Hi, I need you to design a seated hip machine: people press their thighs together or push them apart against a pin-selected weight stack. Our customers are small gyms and physio clinics with no room for two machines, so this one has to do both directions. We'd build about 150 a year, and each should cost us no more than 2,000 euros in parts and labour.

Users weigh up to 150 kg. They'll sit on it, and they'll stand on anything that looks like a step. They'll also lean on the backrest with up to 600 N. I want at least 90 kg of weight in steps of 6 kg or less, changed without leaving the seat. Resistance should be there from the first degree in both directions. Each leg needs at least 45 degrees of travel, both moving equally. Give it at least five starting widths and three backrest angles, and no adjuster should need more than a 50 N pull. People need something to hold while training and while getting up.

It may take 1.8 m of length with the backrest right back, 1.0 m of width with the legs shut, and 1.65 m of height so staff can see over it. Please aim for 270 kg or less, because two fitters place it. It stands on finished floors indoors, gets sweat and disinfectant every day, and some sites will fix it with 8 mm floor bolts. It has to pass ISO 20957 for studio use. We're a general metalwork shop with sawing, laser and plasma cutting, bending, machining, welding and coating. Local suppliers do castings, gears, extrusions, plastics, rubber, joinery, plating and upholstery.

---

**What has to be carried**

The stack sets the working loads. Eighteen plates of 5.05 kg make 91 kg, and with stem and clevis about 92 kg, so the belt pulls 900 N. The user sets the abuse loads: 1,500 N on the seat, the step or a footplate, and 600 N on the backrest.

The weight must be changed from the seat, and that places the stack. Behind the backrest it would shorten the machine by about 0.2 m, but the user could not reach the pin. I put it in a tower in front, with a 112 mm wide slot in its shroud. The tower also gives me somewhere to fix two grab bars.

Plates of 275 × 100 × 25 mm stack 450 mm high. The lift itself would allow a lower tower. I use the height for the grab bars, whose upper fixings are at 1,222 mm, and for the instruction placard above the shoulder of the stack. The cap ends at 1,472 mm.

**One stack, two directions**

Each leg rests in an arm that turns on an upright axle under the hips. The axles are 220 mm apart. The simplest two-way drive is a belt pinned to a disc that pulls either way from the middle. It has a dead centre: at 150 mm radius, the lever after 10 degrees is only 150 × sin 10° = 26 mm. That fails "from the first degree".

Instead the belt lies on a round cam, and it reaches the cam round two pulleys on a separate swing arm. Closing the legs turns the cam away from the swing arm and winds belt on, at a lever of 150 + 2 = 152 mm. Opening them, a lug under the cam takes the swing arm along, and its pulleys draw belt out at about 153 to 170 mm. The torque is 900 N × 0.152 to 0.170 m = 137 to 153 N m.

The right arm locks to the cam with a sprung 12 mm plunger, in one of six holes 14 degrees apart at 120 mm radius. The plunger carries 153 / 0.12 = 1.3 kN, or 11 MPa in shear and about 54 MPa in bending. Its nose is tapered so that it finds the hole. The knee pads swivel half a turn to face the other side of the thigh.

The two arms must mirror each other. Meshing gears would need a 220 mm pitch diameter each, and the cost aim rules them out. Two crossed steel ropes on 140 mm drums do the same job. If the left leg does all the work, a rope carries 153 / 0.073 = 2.1 kN. Gym ropes need six times their load, so these must hold 12.6 kN, ends included. A 4 mm rope breaks at 10 kN, so I use a 5 mm one under its jacket, which breaks at 16 kN. Its swaged ends keep 90% of that, or 14.4 kN.

**Getting the belt to the cam**

The belt is 20 × 4 mm, aramid in polyurethane, and breaks at 12 kN. Its clamped ends must hold 6 × 0.9 = 5.4 kN, to be tested. It climbs from the stack, crosses the top, drops inside the right upright and runs under the step to the cam. The 100 × 80 × 3 mm upright is its guard, which helps with ISO 20957. So do the shroud in front and the sheet shield behind. All eight pulleys are the same bought item, 80 mm at the tread, which keeps the price down. The belt takes a quarter twist in the upright and another in the 164 mm after the low pulley. I will watch that short twist for edge wear.

**Where the user's weight goes**

The worst load is 1,500 N at the far end of a footplate, 672 mm ahead of the axle: 1,008 N m. The hub's two 6205 bearings sit 216 mm apart, so each takes 4.7 kN, inside their static rating of 7.8 kN. The axle is held by the base plate and by a bracket 365 mm higher. It sees 2.76 kN × 130 mm = 360 N m, or about 235 MPa at 25 mm diameter. A 20 mm axle would see 460 MPa, so I stay with 25 mm hardened shafting.

The seat stands on two gussets, welded to the rear post and to that same bracket. The bracket is clamped on the axles through rings, spacers and the bearings' inner rings, so the balls carry none of the seat load. Shims under it take up the error of the welded frame.

The arms are 50 × 5 mm tube in S355, because hub and pad socket are let into them and welded. The rest of the frame is mostly 3 mm tube, for the mass target, but the rear post has a 5 mm wall.

The machine stands on three rubber shoes, so it cannot rock on an uneven floor. A person on a footplate swung wide is outside that triangle, so each foot has a 10 mm hole for a floor bolt. Unbolted, the three shoes alone would let it tip. At the footplate's end 1,500 N act 0.62 m outside the line from rear shoe to tower foot, and I estimate the machine's 289 kg to act 0.22 m inside it: 930 N m against 620.

So the base plate reaches out to a side foot left and right, whose rubber shoe hangs 3 mm clear of the floor. The shoes are 335 mm from the middle, nearly in line with the tower's feet. About that new line the machine holds with 2,835 N × 0.33 m = 936 N m, and the person tips with 1,500 N × 0.424 m = 636 N m. A side foot, 0.26 m outside the old line, takes (930 - 620) / 0.26 = 1.2 kN. At 120 mm from the base's edge that is 96 MPa in the plate, 90 mm wide and 10 mm thick.

**Backrest**

The backrest hinges on the rear post and locks at 5, 15, 25 or 35 degrees from upright. A 12 mm pin enters a steel sector at 146 mm radius. With 600 N at the top of the pad, 650 mm up, the pin takes 390 / 0.146 = 2.7 kN. That is 24 MPa in shear and, 7 mm from the sector's middle, about 110 MPa in bending. A 180 N gas spring brings the backrest up when the pin is pulled.

**What 150 a year pays for**

Flat steel pieces are laser cut, and tubes are sawn, drilled and jig welded. Hubs, bosses and pins are turned, and most bearing seats are bored after welding. Weight plates are cut from bright flat bar, so they need no casting pattern. Cap and header are vacuum formed ABS, which asks for draft and round corners but needs no injection mould. Shoes and treads are moulded rubber. Pads are foam on plywood under vinyl artificial leather, which can be wiped down, and the welded frame is powder coated. Bearings, pulleys, bushes, belt, ropes, arm buffers, gas spring and bottle holder are bought.

**Order of assembly**

The guide rods go in first, let down 82 mm into the hollow bottom member. Buffers and plates are then threaded over their tops, and the rods are raised and screwed to the bar above. The seat frame bolts to the tower with four M10 screws. The shroud and the flat pulleys go on, and the belt is threaded under the step before its deck closes it in. The belt's end is clamped to the cam. Swing arm, cam and leg arms then slide in under the bracket, the axles are pushed through them, and the ropes are tensioned. Backrest, pads and the remaining covers come last.

**Verdicts**

- Length at full recline: met, about 1.61 m.
- Width, legs shut: met, 862 mm over the bottle holder. Wide open, the footplates sweep about 1.55 m.
- Height: met, 1,472 mm.
- Mass: missed, 289 kg against 270. The stack alone is 92 kg. Two plates more would add 10 kg, and one fewer would leave 87 kg, short of the 90 asked for. Will the buyer accept the 19 kg over?
- Stack: met, 92 kg in 5.05 kg steps. Changing it from the seat is to be tested for the heaviest settings: the lowest pin hole is 0.18 m above the floor and about 0.88 m ahead of the seat's middle.
- Resistance from the first degree: met, but not with the full weight. There is no dead centre either way, and after the plunger's play of 1.5 / 120 rad = 0.7 degrees the belt lifts the top plate and the stem it is screwed to, about 6 kg. The selector pin's holes (2.5 mm of belt) let an arm turn to about 1.7 degrees before the selected plates are taken up. At the lowest hole, 17 plates 0.13 mm thin add another 2.2 mm of belt, and the belt's stretch adds to that. So does the give of a drive bumper: outward the cam's, under up to 900 × (0.170 + 0.152) / 0.115 = 2.5 kN, and inward the base's, under 900 × (0.153 + 0.152) / 0.243 = 1.1 kN. Stretch and give must be measured.
- Travel: met from all starts but one, with 75.5 degrees from stop to stop. That is more than training needs, because the holes span 70 degrees. But the start at 42 degrees misses the 45, with 32 left outward and 43.5 inward. Its hole must move to 44 degrees, for 45.5 inward. A full outward stroke lifts the stack 74 × 2.8 = 207 mm.
- Equal legs: met by the ropes. Only the left arm has a wide stop; the ropes hold the right one.
- Starting widths and backrest angles: met, six and four.
- Adjuster pull: met at the plunger, whose spring is wound for 23 to 38 N. Missed at the backrest pin with the seat empty: the gas spring loads it sideways with 180 × 106 / 146 = 131 N, and I estimate up to 80 N to pull it. A 2:1 hand lever instead of the knob would make that 40 N, to be tested because the pin's friction is a guess. To be tested at the selector pin, which a 20 mm magnet holds against the plate.
- Handholds: side handles and grab bars are there, but their strength isn't shown. 750 N on a side handle, 165 mm out, puts 124 N m into a 6 mm rib, which has to be worked out.
- 150 kg on the seat: I estimate up to 90 MPa in the frame; to be tested.
- 150 kg on the step: the posts see about 8 MPa; the whole step is to be tested.
- 150 kg on a footplate: to be tested, and my least margin. With a 3 mm wall I estimate 290 to 360 MPa at two corners of the rear post's slot, against a yield of 355. Its 5 mm wall is half as strong again, which gives 360 / 1.5 = 240 MPa. Stability without floor bolts is to be tested too.
- 150 kg on the swing arm's pulley cover, which looks like a step: missed. Its hub bearings would take 1,500 × 0.278 / 0.032 = 13 kN each, against 7.8 kN. The arm needs a skid in the 8 mm gap above the base plate.
- 600 N on the backrest: met at the pin, 110 MPa against about 340 MPa yield for C45; the rest is to be tested.
- Floor bolts: met, with a hole in each foot that it stands on. At the tower the bolt's axis is only 9 mm from the upright, so the weld leaves a gap there and the bolt is a socket head screw.
- Finished floors: all shoes are rubber; a non-staining grade has still to be chosen.
- Sweat and disinfectant: to be tested on the coating and covers.
- ISO 20957: to be tested, once the cam, swing arm and rope drums have guards against fingers and feet.
- 2,000 euros: not costed. Ropes instead of gears, one pulley type, flat-bar plates and formed covers serve it.

**Open points**

- The model that follows still lacks the backrest pin's hand lever. Where its fulcrum sits, how it takes hold of the pin and what room its stroke needs have to be worked out before release.
- The skid, the moved start hole and the guards for cam, swing arm and rope drums aren't in the model yet either.

design.py (build123d, millimetres) builds the pieces and their assembly, and ends with product, the parts list, where each made piece names the folder of its shop programs. Its other words: bodies: what moves as one, the first standing still; joins: how the copies of a body hold; joints: a tree, each at 0 in the pose drawn; holds_by: the pair that keeps a setting, or hand, or load; stops: copies that meet at the end of a range; loops: pins that close a linkage; couples: gears, screws, belts and cables; followers: pushed along until they touch; springs: their two ends; cables: drawn only; order: each copy with the way it comes from, and how far; show: about six seconds of the product at work; along: threaded on before the wire is fixed; pushed: stays until it is moved on; in_place: wound, tied or threaded where it sits; carries: the load of its use; yearly: how many are made in a year; spec: the ratings, loads, sizes and flows of such a product; turn: leaves its place by turning; aside: pushed off its place meanwhile. Part 1 of 3:

FILE: design.py
"""Selectorized inner and outer thigh machine. The user faces +y, toward the tower; side is 1 on the right, -1 on the left."""
from functools import cache
from math import acos, asin, atan2, cos, degrees, hypot, radians, sin, tan

from build123d import *


SIDES = (1, -1)
WALL = 3  # of the frame's tubes
WELD_PLAY = 0.3  # in holes and notches that take a welded piece

# Tower
TOWER_Y, UPRIGHT_X, UPRIGHT_TOP = 1040, 310, 1390
UPRIGHT_W, UPRIGHT_D, UPRIGHT_R = 100, 80, 16  # a stock tube has four like corners
INNER_X, FRONT_Y, REAR_Y = UPRIGHT_X - UPRIGHT_W / 2, TOWER_Y - UPRIGHT_D / 2, TOWER_Y + UPRIGHT_D / 2
FOOT_X, FOOT_W, FOOT_L, FOOT_R, FOOT_T, FOOT_TOP, SHOE_WALL = 319, 128, 170, 54, 8, 22, 4
MEMBER_D, MEMBER_H, MEMBER_Z, BOX_R = 50, 100, 82, 5
CHEEK_T, CHEEK_Z, CHEEK_H, ROD_BAR_T = 5, 1330, 72, 8
ARCH_R, DRAFT, SKIN = 1400, 3, 2.5
CAP_L, CAP_D, CAP_CORNER, CAP_EDGE, CAP_CROWN, CAP_SEAM, CAP_BOTTOM = 732, 90, 20, 12, 1472, 1408, 1368  # it fits over the uprights, not flush with them
CAP_SCREW = (335, 1381)
SHIELD_HALF, SHIELD_DEPTH, SHIELD_FLANGE, SHIELD_T, SHIELD_Z, SHIELD_L = 250, 28, 75, 1, 750, 1220
SHIELD_SCREWS = [(315, SHIELD_Z + k * 550) for k in (-1, 0, 1)]
GRAB_D, GRAB_WALL, GRAB_R, GRAB_REACH, GRAB_SPLAY, GRAB_Z = 32, 2.5, 50, 168, 3, (684, 1222)
GRAB_FOOT_W, GRAB_FOOT_L, GRAB_T, GRAB_OFFSET, GRAB_PITCH = UPRIGHT_D - 2 * UPRIGHT_R, 104, 5, 17, 76
RIVET_SINK, COVER_GAP = 14, 0.6  # the M8 rivet nuts lie flush in countersinks, the M5 ones stand on their heads
PLACARD_X, PLACARD_Z, PLACARD_W, PLACARD_H, PLACARD_T, PLACARD_RIM, PLACARD_PITCH = -316, 1174, 100, 264, 12, 6, 170
HOLDER_Z, HOLDER_H, HOLDER_W, HOLDER_T, HOLDER_RING, HOLDER_OFFSET, HOLDER_SCREWS = 647, 250, 62, 20, 47, 66, (70, 160)
HOLDER_WALL = 3.5

# Shroud
BOW_HALF, BOW_Y, BOW_SAG, BOW_CORNER, BOW_REAR = 228.5, 932, 26, 22, 996
TRIM_Z, SHROUD_Z, SHROUD_L = 112, 134, 1216
SLOT_X, SLOT_Y, SLOT_PORT = 56, 940, (7, 9)
CORNER_X, CORNER_Y, CORNER_PORT = 224, 958.5, (-12, 10.5)
PORT_D, GROOVE, PANEL_T, PANEL_W, PANEL_AT, PANEL_TURN = 4, 4.2, 3, 136.5, (137, 954.3), 8.2
PORTS = [(s * x, y) for s in SIDES for x, y in ((SLOT_X + SLOT_PORT[0], SLOT_Y + SLOT_PORT[1]), (CORNER_X + CORNER_PORT[0], CORNER_Y + CORNER_PORT[1]))]
PANEL_L = SHROUD_L - 3  # room to grow when warm
SPACER_Y, SPACER_Z = 1024, (190, 615, 1305)
HEADER_CROWN, HEADER_SEAM, HEADER_BOTTOM, HEADER_SLOPE, HEADER_EDGE, HEADER_SCREWS = 1386, 1347, 1326, 15, 7, ((981, 1336.5), (990, 1344))
BRIDGE_T, BRIDGE_SCREW = 3, (110, 1368)

# Weight stack
PLATES, PITCH, PLATE_L, PLATE_W, STACK_Y, STACK_TOP, SELECTED = 18, 25, 275, 100, 1047, 615, 8
ROD_X, ROD_D, ROD_SEAT, SINK_D, SINK_H, BUFFER_D = 95, 20, 23, 33, 2, 50  # rods and their bushes
ROD_DROP = 82  # the rods are let down into the bottom member while the plates go on over their tops
STEM_D, STEM_Z, STEM_TOP, EYE_Z = 22, 150, 638, 669
TOP_HOLES = (22.5, 11)  # for the stem and its screw
PLATE_HOLES, CROSS_HOLE = (25, 12), 13  # the 10 mm pin finds its hole with the stack 2.5 mm high or low
SLEEVE_D, SLEEVE_H = 32, 50
CLEVIS_T, CLEVIS_W, CLEVIS_L, CLEVIS_PITCH, CLEVIS_GAP, CLEVIS_BOLT, CLEVIS_CRANK = 4, 46, 72, 56, 16.4, 13.2, (17, 37)
KNOB_D, KNOB_L = 32, 34

# Belt and pulleys
BELT_W, BELT_T, BELT_Z = 20, 4, 105  # all flat pulleys and the cam's track lie at one height
KEEPER_D, KEEPER_L, FOLD_NECK, FOLD_GAP = 8, 24, 14, 2 * BELT_T - 0.4  # each end is folded back round a pin, and both plies are squeezed
PULLEY_D, PULLEY_FLANGE, PULLEY_W, PULLEY_L = 80, 88, 28, 32
PULLEY_GAP = PULLEY_L + 1  # in welded and coated forks
BELT_R, BRIDGE_REAR = (PULLEY_D + BELT_T) / 2, STACK_Y - PULLEY_GAP / 2 - CHEEK_T
TOP_PULLEY_X, TOP_PULLEY_Z = (BELT_R, 247), 1385
LOW_X, LOW_Y, LOW_Z, LOW_PLATE_Z, LOW_PLATE_T, LOW_PITCH, LOW_WINDOW = 295, 1014, BELT_Z + BELT_R, 137, 5, 142, (60, 96)
EAR_T, TAPPED_EAR_T, SPIGOT_D = 6, 12, 20
SIDE_PULLEY_Y, STUB_L, STUB_W, STUB_H, COVER_R, COVER_T, COVER_TAB = 850, 86, 60, 40, 46, 3, 36
INNER_AT, RETURN_AT, RETURN_D = (0, SIDE_PULLEY_Y - 2 * BELT_R), (-45, 200), 30  # the two pulleys that lead the belt to the swing arm

# Swing arm: it turns on the cam's axle and carries the two guide pulleys, round which the belt doubles back to the cam.
# Closing the legs turns the cam away from it and winds belt on; opening them, the cam's lug takes it along and draws belt out.
SWING_W, SWING_H, SWING_Z, SWING_L, SWING_ANGLE, SWING_KNEE = 50, 30, 55, 213, 70, 53
GUIDE_L, GUIDE_START, GUIDE_PITCH = 170, 44, 96
DRIVE_R, DRIVE_Z, DRIVE_W, DRIVE_T, REST_AT = 115, 90.5, 40, 10, 115  # the lugs that drive it and on which it rests

# Base and seat frame
BASE_T, BASE_HALF, TAIL_Y, TAIL_R, TAIL_NECK, LOBE_R = 10, 205, -205, 64, 45, 165
BASE_TOP, STUB_BOSS = FOOT_TOP + BASE_T, LOW_X - BELT_R - BASE_HALF
ANCHOR_D, FOOT_ANCHOR, TAIL_ANCHOR = 10, (50, 0), (0, -45)  # for floor bolts
SIDE_FOOT_X, SIDE_FOOT_W, SIDE_SHOE_D, SIDE_GAP = 335, 90, 70, 3  # the side feet hang clear of the floor
BEAM_W, BEAM_H, BEAM_Y, FLANGE_T = 40, 60, 444, 8
FLANGE_Y = TOWER_Y - MEMBER_D / 2 - FLANGE_T
SPINE_Y = -25  # the middle floor beam starts under the cam
FRAME_BOLTS = [(s * 135, z) for s in SIDES for z in (62, 102)]
DECK_T, DECK_TOP, DECK_L, TREAD_T, RIB_H = 4, 135, 482, 4, 2
DECK_POSTS = [(s * 186, y) for s in SIDES for y in (-214, 0, 218)]
DECK_SCREWS = [(0, -214), (100, 222), (-100, 222)]
PIVOT_Y, PIVOT_Z, POST_LEAN, POST_W, POST_D, POST_R, POST_WALL = -122, 472, 11, 80, 50, 15, 5
POST_L = (PIVOT_Z - BASE_TOP) / cos(radians(POST_LEAN))
HOUSING_D, HOUSING_L = 40, 137  # with its bushes 2 mm less than the gap between the ribs
SEAT_Y, SEAT_Z, SEAT_TILT, SEAT_PLATE_T, GUSSET_X, GUSSET_T = 121, 474, 7, 5, 19, 6

# Arms and cam
AXLE_X, AXLE_Y, AXLE_D, BRACKET_Z, BRACKET_T, BRACKET_W = 110, 55, 25, 386, 12, 74
HUB_D, HUB_BORE, HUB_Z, CAM_HUB_Z, RING_H = 70, 46, 150, 85, 3
BEARING_D, BEARING_W, BEARING_SEAT = 52, 15, 51.98  # 6205 in an N7 seat
RING_D, SHIM_T, AXLE_TOP = 32, 2, BRACKET_Z + BRACKET_T  # the bracket stands on the axles' rings, so they carry the seat; shims take up the welded frame's error
HUB_L, CAM_HUB_L, SWING_HUB_L = BRACKET_Z - SHIM_T - RING_H - HUB_Z, HUB_Z - RING_H - CAM_HUB_Z, CAM_HUB_Z - 2 * RING_H - BASE_TOP
DRUM_D, DRUM_FLANGE, DRUM_T, DRUM_Z, DRUM_H, ROPE_D, BLOCK = 140, 156, 3, 253, 50, 6, 16
ROPE_Z, BLOCK_ANGLES = {1: 292, -1: 266}, {1: 10, -1: 55}  # where each rope leaves its own block, along the drum's tangent
TERMINAL_D, TERMINAL_X, STUD_SPACER = 8, 5.7, 35  # the ropes' swaged ends: stops on the right drum, threaded studs on the left
ARM_D, ARM_X, ARM_Z, ARM_TAIL, PADDLE_T, PADDLE_TIP = 50, 30, 200, -52, 8, (70, 143)
ARM_WALL, ARM_SHUT, ARM_SWING = 5, -1.5, 74  # both end holes lie inside the stops
STOP_D, STOP_WEB_T, STOP_RING_Z, STOP_RING_H, ARM_BUFFER_H = 20, 12, 135, 30, 25
SOCKET_AT, SOCKET_D, SOCKET_Z, SOCKET_L = (-14, 360), 55, 168, 58
BUSH_SEAT, BUSH_L, BUSH_FLANGE = 28, 22, 1.5  # for flanged bushes 25 x 28 x 21.5
STEP_AT, STEP_TILT, STEP_W, STEP_L, STEP_H, STEP_T, BULKHEAD_T = (-7, 440, 234), 10, 133, 236, (42, 74), 4, 8
STEP_SCREWS = [(0, -100), (0, 100), (50, 0), (-50, 0)]
MITRE, MITRE_Z, CRANK_ROOT, CRANK_X, CRANK_R, CRANK_T, CRANK_TOP, CRANK_NECK, CRANK_W = 45, 35, 8, 61, 120, 15, 484, 72, 114
PAD_POSE = {1: -8, -1: 180}  # the pads swivel freely
CAM_R, CAM_FLANGE, CAM_T, CAM_Z, RIM_T, RIM_H, RIM_Z, RIM_FROM, RIM_TO = 150, 157, 8, 109, 3, 34, 94, -45, 290
CLAMP_W, CLAMP_H, CLAMP_PITCH, CLAMP_PAD_T, CLAMP_T = 30, 52, 34, 10, 6
INDEX_R, INDEX_STEP, INDEX_HOLES, INDEX_T, INDEX_SLOT = 120, 14, 6, 2, 13.5
INDEX_ANGLE = degrees(acos(ARM_X / INDEX_R))
BUMPER_X, BUMPER_Z, BUMPER_H, BUMPER_SEAT, LUG_T = 68, 146, 15, 4.2, 6
PIN_D, PIN_BODY, PIN_STEM, PIN_NOSE, PIN_TRAVEL = 12, 15, 10, 11, 12
BARREL_D, BARREL_L, BARREL_Z, PLUNGER_TUBE_Z = 25, 48, 283, 123
SPRING_L, PLUNGER_BORE, PLUNGER_SPIGOT, PLUNGER_BUSH = 40, 16, 20, (17, 20)
INDEX_SCREWS = (INDEX_ANGLE + 11, -5)

# Backrest; angles about its pivot are counted from +y
BACK_TILT, BACK_RANGE = 15, (-11, 21)
CARRIER_HALF, CARRIER_T, CARRIER_FACE, CARRIER_FROM, CARRIER_TO, RIB_T = 71, 6, 36, 22, 632, 6
BASE_SCREWS = [(s * 27, z) for s in SIDES for z in (45, 124)]
SECTOR_T, SECTOR_OUT, SECTOR_IN, SECTOR_HOOK, SECTOR_TOP, SECTOR_TIP = 8, 200, 132, 112, 130, 254
LOCK_R, LOCK_ANGLE, LOCK_STEP, LOCK_X, LOCK_SLOT, SCALE_T = 146, 236, 10, 11, 12.5, 1.5
LOCK_ANGLES = [LOCK_ANGLE + k * LOCK_STEP for k in (1, 0, -1, -2)]
SCALE_SCREWS = ((178, 201), (186, 248))
LUG_R, LUG_STOP, LUG_X, GAS_X, GAS_LOW, GAS_HIGH = 16, 221, -7, -15, (-108, -26), (-18, 282)
GAS_L, GAS_STROKE, SHAFT_HALF = 318, 100, CARRIER_HALF + RIB_T + 0.3  # the strut is 4 mm short of full out when the backrest is upright
HANDLE_D, HANDLE_WALL, HANDLE_R, GRIP_D, COLLAR_L = 25, 3, 80, 32, 14
HANDLE_PATH = [(77, -22, 79), (164, -22, 79), (242, 41, -12), (243, 250, -12)]

# Pads: width at the start and at the end, length, thickness, corner and edge radii; their screws
SEAT_PAD, SEAT_SCREWS = (356, 350, 290, 64, 60, 36), [(s * 55, y) for s in SIDES for y in (-75, 75)]
BACK_PAD, BACK_SCREWS, BACK_PAD_Z = (296, 290, 602, 70, 50, 38), [(0, -197), (0, 187)], 357
KNEE_PAD, KNEE_SCREWS, KNEE_PAD_Z = (222, 222, 208, 42, 38, 27), [(-59, 0), (59, 0)], 402
SEAM, WELT, WELT_R = 25, 1, 3.5
VINYL, WRAP, BOARD_T, BOARD_EDGE, SHELL_T = 1, 24, 15, 12, 2


def polar(r, angle):
    return r * cos(radians(angle)), r * sin(radians(angle))


def turn(point, angle):
    return polar(hypot(*point), degrees(atan2(point[1], point[0])) + angle)


def heading(a, b, offset):
    """Of a straight run of belt from the wheel at a to that at b; offset: b's radius less a's, each negative if the belt goes round clockwise."""
    return degrees(atan2(b[1] - a[1], b[0] - a[0]) - asin(offset / hypot(b[0] - a[0], b[1] - a[1])))


def facing(point, way):
    return Plane(origin=point, z_dir=way).location


X, Y, Z = Vector(1, 0, 0), Vector(0, 1, 0), Vector(0, 0, 1)
XZ, YZ, FLIP = Plane.XZ.location, Plane.YZ.location, Rot(180, 0, 0)
DOWN, UP = (Align.CENTER, Align.CENTER, Align.MAX), (Align.CENTER, Align.CENTER, Align.MIN)


# Sketches and features that many pieces share
def outline(*points):
    """A polygon; a third number rounds that corner."""
    with BuildSketch() as sketch:
        Polygon(*[p[:2] for p in points], align=None)
        for x, y, r in [p for p in points if len(p) > 2]:
            fillet(sketch.vertices().sort_by_distance((x, y, 0))[0], r)
    return Sketch([f if f.normal_at().Z > 0 else -f for f in sketch.faces()])


def both_sides(*points):
    return outline(*points, *[(-p[0], *p[1:]) for p in reversed(points)])


def band(inner, outer, start, end):
    with BuildSketch() as sketch:
        with BuildLine():
            arcs = [CenterArc((0, 0), r, start, end - start) for r in (inner, outer)]
            for t in (0, 1):
                Line(arcs[0] @ t, arcs[1] @ t)
        make_face()
    return Sketch([f if f.normal_at().Z > 0 else -f for f in sketch.faces()])


def drill(d, depth, places):
    with Locations(*places):
        Cylinder(d / 2, depth, align=DOWN, mode=Mode.SUBTRACT)


def plate(shape, t, holes={}, cuts=()):
    """A flat piece on z = 0; holes: {diameter: centres}."""
    with BuildPart() as part:
        with BuildSketch():
            add(shape)
            for cut in cuts:
                add(cut, mode=Mode.SUBTRACT)
            for d, centres in holes.items():
                with Locations(*centres):
                    Circle(d / 2, mode=Mode.SUBTRACT)
        extrude(amount=t)
    return part.part


def turned(*points):
    """A piece about z from (diameter, z); a third number chamfers that corner."""
    with BuildPart() as part:
        with BuildSketch(Plane.XZ) as sketch:
            Polygon(*[(p[0] / 2, p[1]) for p in points], align=None)
            for d, z, size in [p for p in points if len(p) > 2]:
                chamfer(sketch.vertices().sort_by_distance((d / 2, z, 0))[0], size)
        revolve(axis=Axis.Z)
    return part.part


def sleeve(d, bore, length, edge=0):
    corner = (edge,) if edge else ()
    return turned((bore, 0), (d, 0, *corner), (d, length, *corner), (bore, length))


def box_tube(w, h, length, r=BOX_R, t=WALL):
    with BuildPart() as tube:
        with BuildSketch():
            RectangleRounded(w, h, r)
            RectangleRounded(w - 2 * t, h - 2 * t, r - t, mode=Mode.SUBTRACT)
        extrude(amount=length)
    return tube.part


def folded(section, width):
    """Sheet bent about y. section: thickness, inner radius, and the middle line in x and z."""
    t, r, points = section
    ways = [Vector(*b).sub(a).normalized() for a, b in zip(points, points[1:])]
    faces = {1: [], -1: []}
    for p, a, b in zip(points, ways[:1] + ways, ways + ways[-1:]):
        normal, bend = Z.cross(a + b) / (1 + a.dot(b)), a.cross(b).Z
        for side, face in faces.items():
            q = Vector(*p) + normal * side * t / 2
            face.append((q.X, q.Y, r + t * (bend * side < 0)) if abs(bend) > 0.01 else (q.X, q.Y))
    with BuildPart() as sheet:
        with BuildSketch(Plane.XZ):
            add(outline(*faces[1], *reversed(faces[-1])))
        extrude(amount=width / 2, both=True)
    return sheet.part


def bent(points, r, d, wall):
    with BuildPart() as tube:
        with BuildLine() as path:
            FilletPolyline(*points, radius=r)
        with BuildSketch(Plane(origin=points[0], z_dir=Vector(points[1]) - points[0])):
            Circle(d / 2)
            Circle(d / 2 - wall, mode=Mode.SUBTRACT)
        sweep(path=path.wire())
    return tube.part


def arch(crown, slope=0):
    """All that lies under an arch across x; it rises toward +y by slope."""
    with BuildPart() as drum:
        Cylinder(ARCH_R, 400, rotation=(0, 0, -90))
    return Pos(0, 0, crown) * Rot(slope, 0, 0) * Pos(0, 0, -ARCH_R) * XZ * drum.part


# Tower
PULLEY_WINDOW = Pos(LOW_X - UPRIGHT_X, -UPRIGHT_D / 2, LOW_Z) * XZ * RectangleRounded(*LOW_WINDOW, 7)
PULLEY_NOTCH = Pos(-UPRIGHT_W / 2, STACK_Y - TOWER_Y, TOP_PULLEY_Z) * YZ * RectangleRounded(PULLEY_GAP, PULLEY_FLANGE + 10, 7)


def make_upright(side):
    rivets = [facing((-side * UPRIGHT_W / 2, 0, z + k * GRAB_PITCH / 2), -side * X) for z in GRAB_Z for k in SIDES]
    rivets += [facing((LOW_X - UPRIGHT_X, -UPRIGHT_D / 2, LOW_PLATE_Z + k * LOW_PITCH / 2), -Y) for k in SIDES if side > 0]
    with BuildPart() as upright:
        with Locations((0, 0, FOOT_TOP)):
            add(box_tube(UPRIGHT_W, UPRIGHT_D, UPRIGHT_TOP - FOOT_TOP, UPRIGHT_R))
        with Locations(*rivets):
            CounterSinkHole(5.5, RIVET_SINK / 2, 5, 90)
        drill(7, 5, [facing((-side * UPRIGHT_W / 2, SPACER_Y - TOWER_Y, z), -side * X) for z in SPACER_Z])
        drill(7, 5, [facing((side * (x - UPRIGHT_X), UPRIGHT_D / 2, z), Y) for x, z in (*SHIELD_SCREWS, CAP_SCREW)])
        if side > 0:
            extrude(PULLEY_WINDOW, 12, Y, mode=Mode.SUBTRACT)
            extrude(PULLEY_NOTCH, 6, X, mode=Mode.SUBTRACT)
        else:
            drill(7, 5, [facing((PLACARD_X + UPRIGHT_X, -UPRIGHT_D / 2, PLACARD_Z + k * PLACARD_PITCH / 2), -Y) for k in SIDES])
            drill(7, 5, [facing((-UPRIGHT_W / 2, 0, HOLDER_Z + z), -X) for z in HOLDER_SCREWS])
    return upright.part


def make_tower_foot():
    return plate(RectangleRounded(FOOT_W, FOOT_L, FOOT_R), FOOT_T, {ANCHOR_D: [FOOT_ANCHOR], 20: [(UPRIGHT_X - FOOT_X, 0)]})


def make_tower_shoe():
    with BuildPart() as shoe:
        with BuildSketch():
            RectangleRounded(FOOT_W + 2 * SHOE_WALL, FOOT_L + 2 * SHOE_WALL, FOOT_R + SHOE_WALL)
        extrude(amount=FOOT_TOP - 1)
        fillet(shoe.edges().group_by(Axis.Z)[0], 6)
        with BuildSketch(Plane.XY.offset(FOOT_TOP - FOOT_T)):
            RectangleRounded(FOOT_W, FOOT_L, FOOT_R)
        extrude(amount=FOOT_T, mode=Mode.SUBTRACT)
        drill(ANCHOR_D + 2, FOOT_TOP, [(*FOOT_ANCHOR, FOOT_TOP)])
    return shoe.part


def make_bottom_member():
    with BuildPart() as member:
        add(Pos(-INNER_X, 0, 0) * YZ * box_tube(MEMBER_D, MEMBER_H, 2 * INNER_X))
        drill(18, MEMBER_D, [facing((x, -MEMBER_D / 2, z - MEMBER_Z), -Y) for x, z in FRAME_BOLTS])
        drill(ROD_D + 0.5, 5, [(s * ROD_X, STACK_Y - TOWER_Y, MEMBER_H / 2) for s in SIDES])
    return member.part


def make_bolt_sleeve():
    return sleeve(18, 12, MEMBER_D)


def make_top_cheek():
    holes = {10.5: [(x, TOP_PULLEY_Z - CHEEK_Z) for x in TOP_PULLEY_X], 5: [(s * BRIDGE_SCREW[0], BRIDGE_SCREW[1] - CHEEK_Z) for s in SIDES]}
    return plate(both_sides((INNER_X, 0), (INNER_X, CHEEK_H, 5)), CHEEK_T, holes)


def make_rod_bar():
    return plate(RectangleRounded(2 * ROD_X + 70, 60, 5), ROD_BAR_T, {11: [(s * ROD_X, 0) for s in SIDES]}, [RectangleRounded(14, BELT_W + 8, 4)])

def cap_half(z):
    """Half the cap's depth at that height."""
    return (CAP_D + 1) / 2 - (z - CAP_ROOT) * tan(radians(DRAFT))


CAP_ROOT = CAP_BOTTOM - 13
CAP_Y = REAR_Y + COVER_GAP + SKIN - cap_half(CAP_SCREW[1] + 4)  # its back lies on two rivet nuts; 2 mm of room stay in front and at each end


def cap_body(inset):
    with BuildPart() as body:
        with BuildSketch(Plane.XY.offset(CAP_ROOT)):
            RectangleRounded(CAP_L - 2 * inset + 1, CAP_D - 2 * inset + 1, CAP_CORNER - inset)
        extrude(amount=130, taper=DRAFT)
        add(arch(CAP_CROWN - inset), mode=Mode.INTERSECT)
        fillet(body.faces().sort_by(Axis.Z)[-1].edges(), CAP_EDGE - inset)
    return body.part


def make_top_cap():
    with BuildPart() as cap:
        with BuildSketch(Plane.XY.offset(CAP_BOTTOM)):
            RectangleRounded(CAP_L, CAP_D, CAP_CORNER)
        extrude(amount=CAP_SEAM + SKIN - CAP_BOTTOM)
        add(arch(CAP_SEAM + SKIN), mode=Mode.INTERSECT)  # the lip along the lower edge
        add(cap_body(0))
        add([cap_body(SKIN), arch(CAP_SEAM)], mode=Mode.SUBTRACT)
        split(bisect_by=Plane.XY.offset(CAP_BOTTOM))
        drill(6.5, 8, [facing((s * CAP_SCREW[0], CAP_D / 2 + 1, CAP_SCREW[1]), Y) for s in SIDES])
    return cap.part

SHIELD = (SHIELD_T, 2, [(-SHIELD_HALF - SHIELD_FLANGE, 0), (-SHIELD_HALF, 0), (-SHIELD_HALF, SHIELD_DEPTH), (SHIELD_HALF, SHIELD_DEPTH), (SHIELD_HALF, 0), (SHIELD_HALF + SHIELD_FLANGE, 0)])


def make_rear_shield():
    with BuildPart() as shield:
        add(folded(SHIELD, SHIELD_L))
        drill(6.5, 5, [(s * x, z - SHIELD_Z, 2) for s in SIDES for x, z in SHIELD_SCREWS])
    return shield.part


GRAB_PATH = [(0, 0, GRAB_Z[0]), (0, -GRAB_REACH, GRAB_Z[0]), (0, -GRAB_REACH, GRAB_Z[1]), (0, 0, GRAB_Z[1])]


def make_grab_bar():
    return bent(GRAB_PATH, GRAB_R, GRAB_D, GRAB_WALL)


def make_grab_foot():
    return plate(RectangleRounded(GRAB_FOOT_W, GRAB_FOOT_L, 2), GRAB_T, {9: [(0, k * GRAB_PITCH / 2) for k in SIDES]})


def make_grab_ear():
    return plate(both_sides((GRAB_FOOT_L / 2, GRAB_OFFSET), (GRAB_FOOT_L / 2, GRAB_OFFSET - GRAB_T, 2), (12, -GRAB_OFFSET, 14)), GRAB_T)


def placard_plan(inset):
    return both_sides(*[(PLACARD_W / 2 - inset, k * (PLACARD_H / 2 - inset), 13 - inset) for k in SIDES])


def make_placard():
    with BuildPart() as placard:
        extrude(placard_plan(0), PLACARD_T)
        fillet(placard.edges().group_by(Axis.Z)[-1], 3)
        extrude(Pos(0, 0, PLACARD_T) * placard_plan(PLACARD_RIM), -3, mode=Mode.SUBTRACT)
        with Locations(*[(0, k * PLACARD_PITCH / 2, PLACARD_T - 3) for k in SIDES]):
            CounterBoreHole(2.75, 5.5, 4)
    return placard.part


def make_placard_sheet():
    return plate(placard_plan(PLACARD_RIM + 0.5), 2)


# Shroud
def bowed(inset, rear):
    """The plan of header and trim, from the front of the bow."""
    half = BOW_HALF - inset
    with BuildSketch() as sketch:
        with BuildLine():
            ThreePointArc((-half, BOW_SAG + inset), (0, inset), (half, BOW_SAG + inset))
            Polyline((half, BOW_SAG + inset), (half, rear), (-half, rear), (-half, BOW_SAG + inset))
        make_face()
        fillet(sketch.vertices().group_by(Axis.Y)[0], BOW_CORNER - inset)
    return sketch.sketch


def header_body(inset):
    with BuildPart() as body:
        with BuildSketch(Plane.XY.offset(HEADER_BOTTOM - 5)):
            add(bowed(inset, 110))
        extrude(amount=110, taper=DRAFT)
        add(arch(HEADER_CROWN - inset, HEADER_SLOPE), mode=Mode.INTERSECT)
        fillet(body.faces().sort_by(Axis.Z)[-1].edges().filter_by(lambda e: e.center().Y < 100), HEADER_EDGE - inset)
    return body.part


def make_header():
    with BuildPart() as header:
        with BuildSketch(Plane.XY.offset(HEADER_BOTTOM)):
            add(bowed(0, 100))
        extrude(amount=HEADER_SEAM + SKIN - HEADER_BOTTOM)
        add(arch(HEADER_SEAM + SKIN), mode=Mode.INTERSECT)  # the lip along the lower edge
        add(header_body(0))
        add([header_body(SKIN), arch(HEADER_SEAM)], mode=Mode.SUBTRACT)
        split(bisect_by=Plane.XZ.offset(BOW_Y - BOW_REAR))
        drill(5.5, 8, [facing((s * (BOW_HALF + 1), y - BOW_Y, z), s * X) for s in SIDES for y, z in HEADER_SCREWS])
    return header.part


def make_trim():
    with BuildPart() as trim:
        with BuildSketch():
            add(bowed(0, BOW_REAR - BOW_Y))
        extrude(amount=SHROUD_Z - TRIM_Z)
        with Locations(*[facing((x, y - BOW_Y, 0), -Z) for x, y in PORTS]):
            CounterBoreHole(2.75, 5.5, 12)
    return trim.part


def slot_section():
    return outline((0, 0, 2), (20, 0, 1), (20, 3), (13, 3), (13, 3 + GROOVE), (20, 3 + GROOVE), (20, 10, 1), (12, 10), (12, 14, 2), (3, 14, 1), (3, 36, 1), (0, 36, 1))


def corner_section():
    return outline((0, 0, 18), (0, 77, 1), (-3, 77, 1), (-3, 37, 1), (-8, 37, 1), (-8, 15.5, 1), (-17, 15.5, 2), (-17, 10), (-26, 10, 1), (-26, 3 + GROOVE), (-19, 3 + GROOVE), (-19, 3), (-26, 3), (-26, 0, 1))


def make_slot_strip():
    return plate(slot_section(), SHROUD_L, {PORT_D: [SLOT_PORT]})


STRIP_NOTCH = Pos(0, BRIDGE_REAR - CORNER_Y + 18, CHEEK_Z - SHROUD_Z + 18) * YZ * RectangleRounded(40, 40, 7)  # clears cheek and pulley


def make_corner_strip(side):
    with BuildPart() as strip:
        add(plate(corner_section(), SHROUD_L, {PORT_D: [CORNER_PORT]}))
        drill(5.5, 4, [facing((0, SPACER_Y - CORNER_Y, z - SHROUD_Z), X) for z in SPACER_Z])
        drill(5, 8, [facing((0, y - CORNER_Y, z - SHROUD_Z), X) for y, z in HEADER_SCREWS])
        extrude(STRIP_NOTCH, -4, mode=Mode.SUBTRACT)
        if side < 0:
            mirror(about=Plane.YZ, mode=Mode.REPLACE)
    return strip.part


def make_panel():
    return plate(Rectangle(PANEL_W, PANEL_L), PANEL_T)


BRIDGE = (BRIDGE_T, 3, [(SLOT_Y + 2 - BRIDGE_REAR, BRIDGE_T / 2), (-BRIDGE_T / 2, BRIDGE_T / 2), (-BRIDGE_T / 2, 25)])


def make_bridge():
    plan = both_sides((76, SLOT_Y + 2), (CORNER_X - 6, CORNER_Y + 4, 6), (CORNER_X - 6, BOW_REAR - 10, 6), (130, BOW_REAR + 4, 6), (130, BRIDGE_REAR))
    with BuildPart() as bridge:
        add(folded(BRIDGE, 2 * CORNER_X))
        add(Rot(0, 0, -90) * Pos(0, -BRIDGE_REAR, 0) * plate(plan, 30), mode=Mode.INTERSECT)
        drill(5.5, 5, [(y - BRIDGE_REAR, x, BRIDGE_T) for x, y in PORTS])
        drill(5.5, 5, [facing((0, s * BRIDGE_SCREW[0], BRIDGE_SCREW[1] - SHROUD_Z - SHROUD_L), X) for s in SIDES])
    return bridge.part


def make_shroud_spacer():
    return sleeve(12, 6, INNER_X - COVER_GAP - CORNER_X)


# Weight stack
ROD_Z = MEMBER_Z - MEMBER_H / 2 + WALL + ROD_DROP
ROD_L, STACK_ROOM = CHEEK_Z - ROD_BAR_T - ROD_Z, CHEEK_Z - ROD_BAR_T - EYE_Z - CLEVIS_L
BUFFER_H = STACK_TOP - PLATES * PITCH - MEMBER_Z - MEMBER_H / 2
PIN_Z = [STACK_TOP - PITCH * (k + 0.5) for k in range(PLATES)]


def make_guide_rod():
    """It hangs from the rod bar by a screw; its chamfers lead the plates' bushes on."""
    return turned((0, 0), (ROD_D, 0, 2), (ROD_D, ROD_L, 2), (10, ROD_L), (10, ROD_L - 22), (0, ROD_L - 22))


def make_buffer():
    return sleeve(BUFFER_D, ROD_D + 0.5, BUFFER_H)


def make_weight_plate(stem_hole, pin_hole):
    """Bright flat bar, 25 h11; 5 kg."""
    with BuildPart() as weight:
        with BuildSketch(Plane.YZ):
            RectangleRounded(PLATE_W, PITCH, 2)
        extrude(amount=PLATE_L / 2, both=True)
        with Locations(*[(s * ROD_X, 0, PITCH / 2) for s in SIDES]):
            CounterBoreHole(ROD_SEAT / 2, SINK_D / 2, SINK_H)
        Hole(stem_hole / 2)
        drill(pin_hole, PLATE_W, [facing((0, -PLATE_W / 2, 0), -Y)])
    return weight.part


def make_guide_sleeve():
    return turned((21, -18), (ROD_SEAT + 0.06, -18, 0.4), (ROD_SEAT + 0.06, 0), (SLEEVE_D, 0), (SLEEVE_D, SLEEVE_H, 0.5), (ROD_SEAT, SLEEVE_H, 0.5), (ROD_SEAT, SLEEVE_H - 22), (21, SLEEVE_H - 22))


def stem_blank():
    return turned((0, STEM_Z), (12, STEM_Z), (STEM_D, STEM_Z + 14), (STEM_D, STEM_TOP, 1), (0, STEM_TOP))


def make_stem():
    with BuildPart() as stem:
        add(stem_blank())
        drill(10, 26, [(0, 0, STEM_TOP)])
        drill(10, STEM_D, [facing((0, -STEM_D / 2, PIN_Z[0]), -Y)])
        drill(CROSS_HOLE, STEM_D, [facing((0, -STEM_D / 2, z), -Y) for z in PIN_Z[1:]])
    return stem.part


CLEVIS_LOW, CLEVIS_HIGH = (CLEVIS_GAP + CLEVIS_T) / 2, (FOLD_GAP + CLEVIS_T) / 2
CLEVIS = (CLEVIS_T, 4, [(-14, CLEVIS_LOW), (CLEVIS_CRANK[0], CLEVIS_LOW), (CLEVIS_CRANK[1], CLEVIS_HIGH), (CLEVIS_L, CLEVIS_HIGH)])


def make_clevis_plate():
    """The belt's fold lies on the eye and wedges between the cranks of two; their bolts squeeze it and guide its edges."""
    with BuildPart() as clevis:
        add(folded(CLEVIS, CLEVIS_W))
        drill(10.5, 20, [(0, 0, 15)])
        drill(6.6, 20, [(CLEVIS_PITCH, s * CLEVIS_BOLT, 15) for s in SIDES])
    return clevis.part


def stud(z):
    """An M8 end with its relief, for a knob."""
    return (6.2, z), (6.2, z + 2.5), (8, z + 2.5), (8, z + 12, 0.9), (0, z + 12)


def make_selector_pin():
    return turned((0, -PLATE_W + 4), (10, -PLATE_W + 4, 2), (10, 8), *stud(8))


def make_selector_knob():
    return turned((20.5, 0), (KNOB_D - 4, 0, 0.5), (KNOB_D - 4, 10), (20, 14), (20, 22), (KNOB_D, 26), (KNOB_D, KNOB_L, 1), (0, KNOB_L), (0, 24), (8, 24), (8, 8), (10.2, 8), (10.2, 5), (20.5, 5))


# Pulley seats and swing arm
BOSS_TOP = BELT_Z - PULLEY_L / 2


def make_pulley_boss(spigot, foot):
    """Its spigot is welded into both walls of a tube."""
    top = BOSS_TOP - foot
    return turned((0, 0), (SPIGOT_D, 0, 0.5), (SPIGOT_D, spigot), (25, spigot), (25, top, 0.5), (10, top), (10, top - 20), (0, top - 20))


def make_return_post():
    top = BOSS_TOP - BASE_TOP
    return turned((0, 0), (RETURN_D, 0), (RETURN_D, top, 2), (10, top), (10, top - 20), (0, top - 20))


def make_pulley_plate():
    window = Pos(0, LOW_Z - LOW_PLATE_Z - 2) * RectangleRounded(PULLEY_GAP, PULLEY_FLANGE + 6, 3)
    return plate(SlotOverall(174, 68, rotation=90), LOW_PLATE_T, {9: [(0, k * LOW_PITCH / 2) for k in SIDES]}, [window])


def make_pulley_ear(t, bolt):
    root = FRONT_Y - LOW_Y
    return plate(outline((root, -30), (14, -16, 10), (14, 16, 10), (root, 30)), t, {bolt: [(0, 0)]})


COVER = (COVER_T, 3, [(-COVER_R, COVER_T / 2), (COVER_R + 7, COVER_T / 2), (COVER_R + 7, -28)])  # its turned-down edge keeps a slack belt on


def make_pulley_cover():
    with BuildPart() as cover:
        add(folded(COVER, 2 * COVER_R))
        with BuildSketch():
            Circle(COVER_R)
            Rectangle(COVER_R + 10, COVER_TAB, align=(Align.MIN, Align.CENTER))
            Circle(5.25, mode=Mode.SUBTRACT)
        extrude(amount=30, both=True, mode=Mode.INTERSECT)
    return cover.part


def make_guide_cover():
    with BuildSketch() as window:
        add(band(15, 37, -42, 42))
        fillet(window.vertices(), 5)
    with BuildPart() as cover:
        add(folded(COVER, GUIDE_PITCH + 2 * COVER_R))
        with BuildSketch():
            SlotCenterToCenter(GUIDE_PITCH, 2 * COVER_R, rotation=90)
            Rectangle(COVER_R + 10, GUIDE_PITCH + 24, align=(Align.MIN, Align.CENTER))
            with GridLocations(0, GUIDE_PITCH, 1, 2):
                Circle(5.25, mode=Mode.SUBTRACT)
                with PolarLocations(0, 3):
                    add(window.sketch, mode=Mode.SUBTRACT)
        extrude(amount=30, both=True, mode=Mode.INTERSECT)
    return cover.part


def stub(w, h, length, bosses):
    with BuildPart() as tube:
        add(box_tube(w, h, length))
        drill(SPIGOT_D + 0.5, h, [facing((0, h / 2, z), Y) for z in bosses])
    return tube.part


def make_stub():
    return stub(STUB_W, STUB_H, STUB_L, [STUB_BOSS])


def make_stub_cap(w, h):
    return plate(RectangleRounded(w - 2, h - 2, BOX_R - 1), WALL)


SWING_COPE = XZ * Circle((HUB_D + WELD_PLAY) / 2)


def make_swing_tube():
    with BuildPart() as tube:
        add(box_tube(SWING_W, SWING_H, SWING_L + SWING_W))
        split(bisect_by=Plane(Pos(0, 0, SWING_L) * Rot(0, SWING_KNEE / 2, 0)), keep=Keep.BOTTOM)
        extrude(SWING_COPE, SWING_H, both=True, mode=Mode.SUBTRACT)
    return tube.part


def make_guide_stub():
    with BuildPart() as tube:
        add(Pos(0, 0, -SWING_W) * stub(SWING_W, SWING_H, GUIDE_L + SWING_W, [SWING_W + GUIDE_START + k * GUIDE_PITCH for k in (0, 1)]))
        split(bisect_by=Plane(Rot(0, -SWING_KNEE / 2, 0)))
    return tube.part


def make_swing_lug():
    return plate(both_sides((DRIVE_W / 2, BOX_R - SWING_H / 2), (DRIVE_W / 2, CAM_Z - 5 - SWING_Z, 5)), DRIVE_T)


def make_drive_lug():
    """One hangs under the cam, one stands on the base; each carries a bumper."""
    return plate(both_sides((DRIVE_W / 2, DRIVE_Z - CAM_Z), (DRIVE_W / 2, BUMPER_H, 8)), DRIVE_T, {5: [(0, 0)]})


# Base and seat frame
def make_base_plate():
    front, waist = FLANGE_Y + FLANGE_T, AXLE_X + 60
    with BuildSketch() as plan:
        add(outline((TAIL_NECK, TAIL_Y), (TAIL_NECK, -60), (BASE_HALF, AXLE_Y), (BASE_HALF, front), (-BASE_HALF, front), (-BASE_HALF, 385, 30), (-waist, 335, 30), (-waist, 150, 60), (-BASE_HALF - 10, 60, 60), (-BASE_HALF - 10, -25, 40), (-TAIL_NECK, -120, 60), (-TAIL_NECK, TAIL_Y)))
        with Locations((0, TAIL_Y)):
            Circle(TAIL_R)
        with Locations((AXLE_X, AXLE_Y)):
            Circle(LOBE_R)
        fillet(plan.vertices().sort_by_distance((TAIL_NECK, -97, 0))[0], 30)
        fillet(plan.vertices().sort_by_distance((BASE_HALF, 190, 0))[0], 15)
        with Locations((0, AXLE_Y)):  # out to the side feet
            SlotOverall(2 * SIDE_FOOT_X + SIDE_FOOT_W, SIDE_FOOT_W)
    opening = Pos(0, (BEAM_Y + FLANGE_Y) / 2) * RectangleRounded(2 * (BASE_HALF - BEAM_W) - 24, FLANGE_Y - BEAM_Y - 40, 20)
    return plate(plan.sketch, BASE_T, {AXLE_D + 0.3: [(s * AXLE_X, AXLE_Y) for s in SIDES], ANCHOR_D: [(0, TAIL_Y + TAIL_ANCHOR[1])]}, [opening])


def make_rear_shoe():
    with BuildPart() as shoe:
        Cylinder(TAIL_R + 6, BASE_TOP - 1, align=UP)
        fillet(shoe.edges().group_by(Axis.Z)[0], 6)
        with BuildSketch(Plane.XY.offset(FOOT_TOP)):  # its rim lies round the base's tail
            Circle(TAIL_R)
            Rectangle(2 * TAIL_NECK + 4, 2 * TAIL_R, align=(Align.CENTER, Align.MIN))
        extrude(amount=BASE_T, mode=Mode.SUBTRACT)
        drill(ANCHOR_D + 2, FOOT_TOP, [(*TAIL_ANCHOR, FOOT_TOP)])
    return shoe.part


def make_side_shoe():
    """The machine leans on it when someone stands on a footplate swung wide."""
    return sleeve(SIDE_SHOE_D, 0, FOOT_TOP - SIDE_GAP, 2)


def make_floor_beam():
    return box_tube(BEAM_W, BEAM_H, FLANGE_Y - BEAM_Y)


def make_spine():
    return stub(STUB_W, STUB_H, FLANGE_Y - SPINE_Y, [FLANGE_Y - INNER_AT[1]])


def make_tower_flange():
    return plate(both_sides((BASE_HALF, BASE_TOP), (BASE_HALF, 120, 8)), FLANGE_T, {11: FRAME_BOLTS})


def make_rear_wall():
    slot = Pos(RETURN_AT[0] - BELT_R + (BEAM_Y - RETURN_AT[1]) / tan(radians(heading(INNER_AT, RETURN_AT, 0))), BELT_Z) * RectangleRounded(14, BELT_W + 8, 4)
    notch = Pos(0, BASE_TOP) * RectangleRounded(STUB_W + 2 * WELD_PLAY, 2 * (STUB_H + WELD_PLAY), BOX_R)
    return plate(both_sides((BASE_HALF, BASE_TOP), (BASE_HALF, DECK_TOP, 4)), DECK_T, cuts=[slot, notch])


DECK_POST_L = DECK_TOP - DECK_T - BASE_TOP - BEAM_H


def make_platform_post():
    return turned((0, 0), (16, 0), (16, DECK_POST_L, 0.5), (4, DECK_POST_L), (4, DECK_POST_L - 12), (0, DECK_POST_L - 12))


def channel(width, height, t):
    x = (width - t) / 2
    return t, t + 1, [(-x, -height), (-x, -t / 2), (x, -t / 2), (x, -height)]


DECK, DECK_Y = channel(2 * BASE_HALF, DECK_POST_L + DECK_T - 1, DECK_T), BEAM_Y + 0.5 + DECK_L / 2


def make_platform():
    with BuildPart() as deck:
        add(folded(DECK, DECK_L))
        drill(6, DECK_T, DECK_POSTS)
        drill(4, DECK_T, DECK_SCREWS)
        with BuildSketch(Plane.YZ.offset(BASE_HALF)), Locations((SIDE_PULLEY_Y - 28 - DECK_Y, BELT_Z - DECK_TOP - 18)):
            RectangleRounded(90, 60, 4)
        extrude(amount=-DECK_T, mode=Mode.SUBTRACT)  # the belt's window
    return deck.part


def tread(width, length, rib, grid, screws):
    with BuildPart() as mat:
        with BuildSketch():
            RectangleRounded(width, length, 12)
        extrude(amount=TREAD_T)
        with Locations(*screws):
            Hole(2.25)
        with BuildSketch(Plane.XY.offset(TREAD_T)), GridLocations(*grid):
            Polygon((rib / 2, 0), (rib / 2 - 6, 9), (6 - rib / 2, 9), (-rib / 2, 0), (6 - rib / 2, -9), (rib / 2 - 6, -9))
        extrude(amount=RIB_H, taper=20)
    return mat.part

def make_platform_tread():
    return tread(2 * BASE_HALF - 10, DECK_L - 4, 140, (200, 60, 2, 7), DECK_POSTS + DECK_SCREWS)


POST_SLOT = Pos(0, 0, -158) * XZ * RectangleRounded(20, 110, 7)  # the sector passes through


def make_rear_post():
    with BuildPart() as post:
        add(FLIP * box_tube(POST_W, POST_D, POST_L + 10, POST_R, POST_WALL))
        split(bisect_by=Plane(Pos(0, 0, -POST_L) * Rot(POST_LEAN, 0, 0)))
        drill(HOUSING_D + WELD_PLAY, POST_W, [facing((POST_W / 2, 0, 0), X)])
        extrude(POST_SLOT, POST_D, both=True, mode=Mode.SUBTRACT)
    return post.part


def housing(d, bore, length, seat, depth, stock=0):
    """A sleeve with a seat in each end. stock: what is left in the seats, to be bored out after welding."""
    seat, lead = seat - 2 * stock, 0.5 + stock
    return turned((seat, 0, lead), (d, 0, 0.5), (d, length, 0.5), (seat, length, lead), (seat, length - depth), (bore, length - depth), (bore, depth), (seat, depth))


def make_pivot_housing(stock=0):
    return housing(HOUSING_D, 26, HOUSING_L, BUSH_SEAT, BUSH_L, stock)


def on_post(across, along):
    return turn((across, along), -POST_LEAN)

def make_seat_gusset():
    root = [(PIVOT_Y + y, PIVOT_Z + z) for y, z in (on_post(POST_D / 2, -190), on_post(POST_D / 2, -118))]
    top = lambda y, drop=0: (y, SEAT_Z - SEAT_PLATE_T / cos(radians(SEAT_TILT)) + (y - SEAT_Y) * tan(radians(SEAT_TILT)) - drop)
    rear, low, high = AXLE_Y - BRACKET_W / 2, BRACKET_Z - WELD_PLAY, BRACKET_Z + BRACKET_T
    return plate(outline(root[0], (0, 305, 120), (42, low), (rear, low), (rear, high), (120, high, 20), (*top(215, 22), 8), top(215), top(10), (-12, 380, 70), root[1]), GUSSET_T)


def make_axle_bracket():
    return plate(SlotCenterToCenter(2 * AXLE_X, BRACKET_W), BRACKET_T, {AXLE_D + 0.4: [(s * AXLE_X, 0) for s in SIDES]})


def make_seat_plate():
    return plate(RectangleRounded(150, 220, 15), SEAT_PLATE_T, {9: SEAT_SCREWS})


def make_axle_post():
    return sleeve(HUB_D, AXLE_D + 0.5, HUB_Z - RING_H - BASE_TOP, 0.5)


STOP_AT = turn((-PADDLE_TIP[0], ARM_TAIL - PADDLE_T - BUFFER_D / 2), ARM_SWING)
SHUT_AT = Vector(AXLE_X, AXLE_Y, SOCKET_Z + SOCKET_L / 2) + turn(SOCKET_AT, -ARM_SHUT)
BUFFER_BAR_HALF = SHUT_AT.X - SOCKET_D / 2 - ARM_BUFFER_H


def make_arm_stop():
    """The left paddle meets its rubber ring when the arms are wide."""
    top = STOP_RING_Z + STOP_RING_H + 4 - BASE_TOP
    return turned((0, 0), (STOP_D, 0), (STOP_D, top, 2), (0, top))


def make_stop_ring():
    return sleeve(BUFFER_D, STOP_D, STOP_RING_H)


def make_stop_web():
    root, end, high = HUB_D / 2, hypot(*STOP_AT) - STOP_D / 2, PADDLE_TIP[1] - 25 - BASE_TOP
    return plate(outline((root, 0), (end, 0), (end, high), (root, high)), STOP_WEB_T)


def make_buffer_bar():
    """Between the arms, with a rubber buffer for each arm's socket."""
    return shaft(BUFFER_D, 2 * BUFFER_BAR_HALF, 6)


def make_buffer_web():
    return plate(both_sides((STUB_W / 2 - BOX_R, BASE_TOP + STUB_H), (STUB_W / 2 - BOX_R, SHUT_AT.Z - BUFFER_D / 2)), STOP_WEB_T)


def make_lock_plate():
    corners = [(-POST_D / 2, -104), (-72, -104, 15), (-94, -168, 15), (-32, -256, 3), (-POST_D / 2, -256)]
    return plate(outline(*[(*on_post(*p[:2]), *p[2:]) for p in corners]), SECTOR_T, {PIN_BODY + 0.3: [polar(LOCK_R, LOCK_ANGLE)], 20: [polar(176, LOCK_ANGLE)]})


def make_gas_lug():
    """Its round end stops the backrest reclined, its step upright."""
    with BuildSketch() as lug:
        add(outline(on_post(-POST_D / 2, -40), GAS_LOW, polar(SECTOR_IN - 5, LUG_STOP - 24), (*polar(SECTOR_IN - 4, LUG_STOP), 2), (*polar(SECTOR_HOOK - 5, LUG_STOP), 3), on_post(-POST_D / 2, -98)))
        with Locations(GAS_LOW):
            Circle(LUG_R)
    return plate(lug.sketch, SECTOR_T, {6.2: [GAS_LOW]})


# Arms
def shaft(d, length, thread=10):
    deep = 2.5 * thread
    return turned((thread, 0), (d, 0, 1.5), (d, length, 1.5), (thread, length), (thread, length - deep), (0, length - deep), (0, deep), (thread, deep))


def make_axle():
    """Ground shafting, 25 h6, for 6205 bearings. Each end is 1 mm short, so that its screws clamp base, rings, bearings and bracket together."""
    return shaft(AXLE_D, AXLE_TOP - FOOT_TOP - 2)


def make_axle_cap():
    return turned((10.5, 0), (50, 0), (50, 8, 3), (28, 8), (24, 5), (10.5, 5))


def make_axle_ring():
    return sleeve(RING_D, AXLE_D + 0.3, RING_H)


def make_hub_spacer(hub):
    """Its body centres it in the hub until the axle is through; its necks touch the inner rings only."""
    bore, d, length = AXLE_D + 0.5, HUB_BORE - 1, hub - 2 * BEARING_W
    return turned((bore, 0), (RING_D, 0), (RING_D, 2), (d, 2), (d, length - 2), (RING_D, length - 2), (RING_D, length), (bore, length))


def make_hub(length, stock=0):
    return housing(HUB_D, HUB_BORE, length, BEARING_SEAT, BEARING_W, stock)


BLOCK_WINDOWS = {way: Pos(DRUM_D / 2, -way * 4, ROPE_Z[way] - DRUM_Z) * YZ * RectangleRounded(40, BLOCK + WELD_PLAY, 4) for way in SIDES}  # long enough for a stud to be threaded through


def make_drum_barrel():
    """The rope blocks are let into two windows, so that the swaged ends lie in line with the ropes."""
    with BuildPart() as barrel:
        add(sleeve(DRUM_D, DRUM_D - 2 * WALL, DRUM_H))
        for way in SIDES:
            extrude(Rot(0, 0, BLOCK_ANGLES[way]) * BLOCK_WINDOWS[way], -BLOCK / 2, mode=Mode.SUBTRACT)
    return barrel.part


def make_drum_flange():
    return plate(Circle(DRUM_FLANGE / 2), DRUM_T, {HUB_D + WELD_PLAY: [(0, 0)], 4: [polar(52, 125)]})


def make_rope_block():
    """A swaged end bears on its far face; the set screws keep that from turning or falling out."""
    with BuildPart() as block:
        Box(BLOCK, 2 * BLOCK, BLOCK, align=(Align.MIN, Align.CENTER, Align.CENTER))
        drill(TERMINAL_D + 0.2, 2 * BLOCK, [facing((TERMINAL_X, BLOCK, 0), Y)])
        drill(8, BLOCK, [facing((BLOCK, k * BLOCK / 2, 0), X) for k in SIDES])
    return block.part


ARM_END = STEP_AT[1] + (STEP_AT[2] - ARM_Z) * tan(radians(STEP_TILT))
PLUNGER_AT = polar(INDEX_R, INDEX_ANGLE)


def arm_copes(side):
    tubes = [(HUB_D, (0, 0)), (SOCKET_D, SOCKET_AT)] + [(BARREL_D, PLUNGER_AT)] * (side > 0)
    return Sketch() + [Pos(side * (x - ARM_X), y) * Circle((d + WELD_PLAY) / 2) for d, (x, y) in tubes]


def make_arm_tube(side):
    copes = arm_copes(side)
    with BuildPart() as tube:
        add(facing((0, ARM_TAIL, 0), Y) * sleeve(ARM_D, ARM_D - 2 * ARM_WALL, ARM_END - ARM_TAIL + 10))
        split(bisect_by=Plane(Pos(0, ARM_END, 0) * Rot(90 + STEP_TILT, 0, 0)))
        extrude(copes, ARM_D, both=True, mode=Mode.SUBTRACT)
    return tube.part


def make_paddle():
    big, small = ARM_D / 2 + 3, 19
    way = Vector(*PADDLE_TIP) - (ARM_X, ARM_Z)
    angle, spread = degrees(atan2(way.Y, way.X)), degrees(acos((big - small) / way.length))
    with BuildSketch() as paddle:
        with BuildLine():
            tip = CenterArc(PADDLE_TIP, small, angle - spread, 2 * spread)
            root = CenterArc((ARM_X, ARM_Z), big, angle + spread, 360 - 2 * spread)
            Line(tip @ 1, root @ 0)
            Line(root @ 1, tip @ 0)
        make_face()
    return plate(paddle.sketch, PADDLE_T)


def make_socket():
    return housing(SOCKET_D, 26, SOCKET_L, BUSH_SEAT, BUSH_L)


STEP = channel(STEP_W, STEP_H[1], STEP_T)


def make_footplate():
    with BuildPart() as step:
        add(folded(STEP, STEP_L))
        with BuildSketch(Plane.YZ):
            add(outline((-STEP_L / 2, 1), (-STEP_L / 2, -STEP_H[0], 4), (STEP_L / 2 - 28, -STEP_H[1], 15), (STEP_L / 2, -20, 15), (STEP_L / 2, 1)))
        extrude(amount=STEP_W, both=True, mode=Mode.INTERSECT)
        drill(4, STEP_T, STEP_SCREWS)
    return step.part


def make_bulkhead():
    half, vent = STEP_W / 2 - STEP_T - WELD_PLAY, (ARM_X - STEP_AT[0], ARM_Z - STEP_AT[2])
    return plate(both_sides((half - 12, -62, 8), (half, -STEP_H[0], 8), (half, -STEP_T, STEP_T + 2)), BULKHEAD_T, {8: [vent, (-vent[0], vent[1])]})


def make_foot_tread():
    return tread(STEP_W - 6, STEP_L - 2, 78, (0, 48, 1, 4), STEP_SCREWS)


SWIVEL_L = SOCKET_L + 2 * BUSH_FLANGE + 0.3


def swivel_blank():
    top = MITRE_Z + SOCKET_D / 2 * tan(radians(MITRE)) + 1
    return turned((10, -SWIVEL_L), (24.95, -SWIVEL_L, 1), (24.95, 0), (SOCKET_D, 0), (SOCKET_D, top), (0, top), (0, 22 - SWIVEL_L), (10, 22 - SWIVEL_L))


def make_swivel():
    with BuildPart() as swivel:
        add(swivel_blank())
        split(bisect_by=Plane(Pos(0, 0, MITRE_Z) * Rot(0, MITRE, 0)), keep=Keep.BOTTOM)
    return swivel.part


CRANK_START = (CRANK_ROOT, MITRE_Z - CRANK_ROOT * tan(radians(MITRE)))
CRANK = (CRANK_T, CRANK_R, [CRANK_START, (CRANK_X, CRANK_START[1] + (CRANK_X - CRANK_ROOT) / tan(radians(MITRE))), (CRANK_X, CRANK_TOP)])
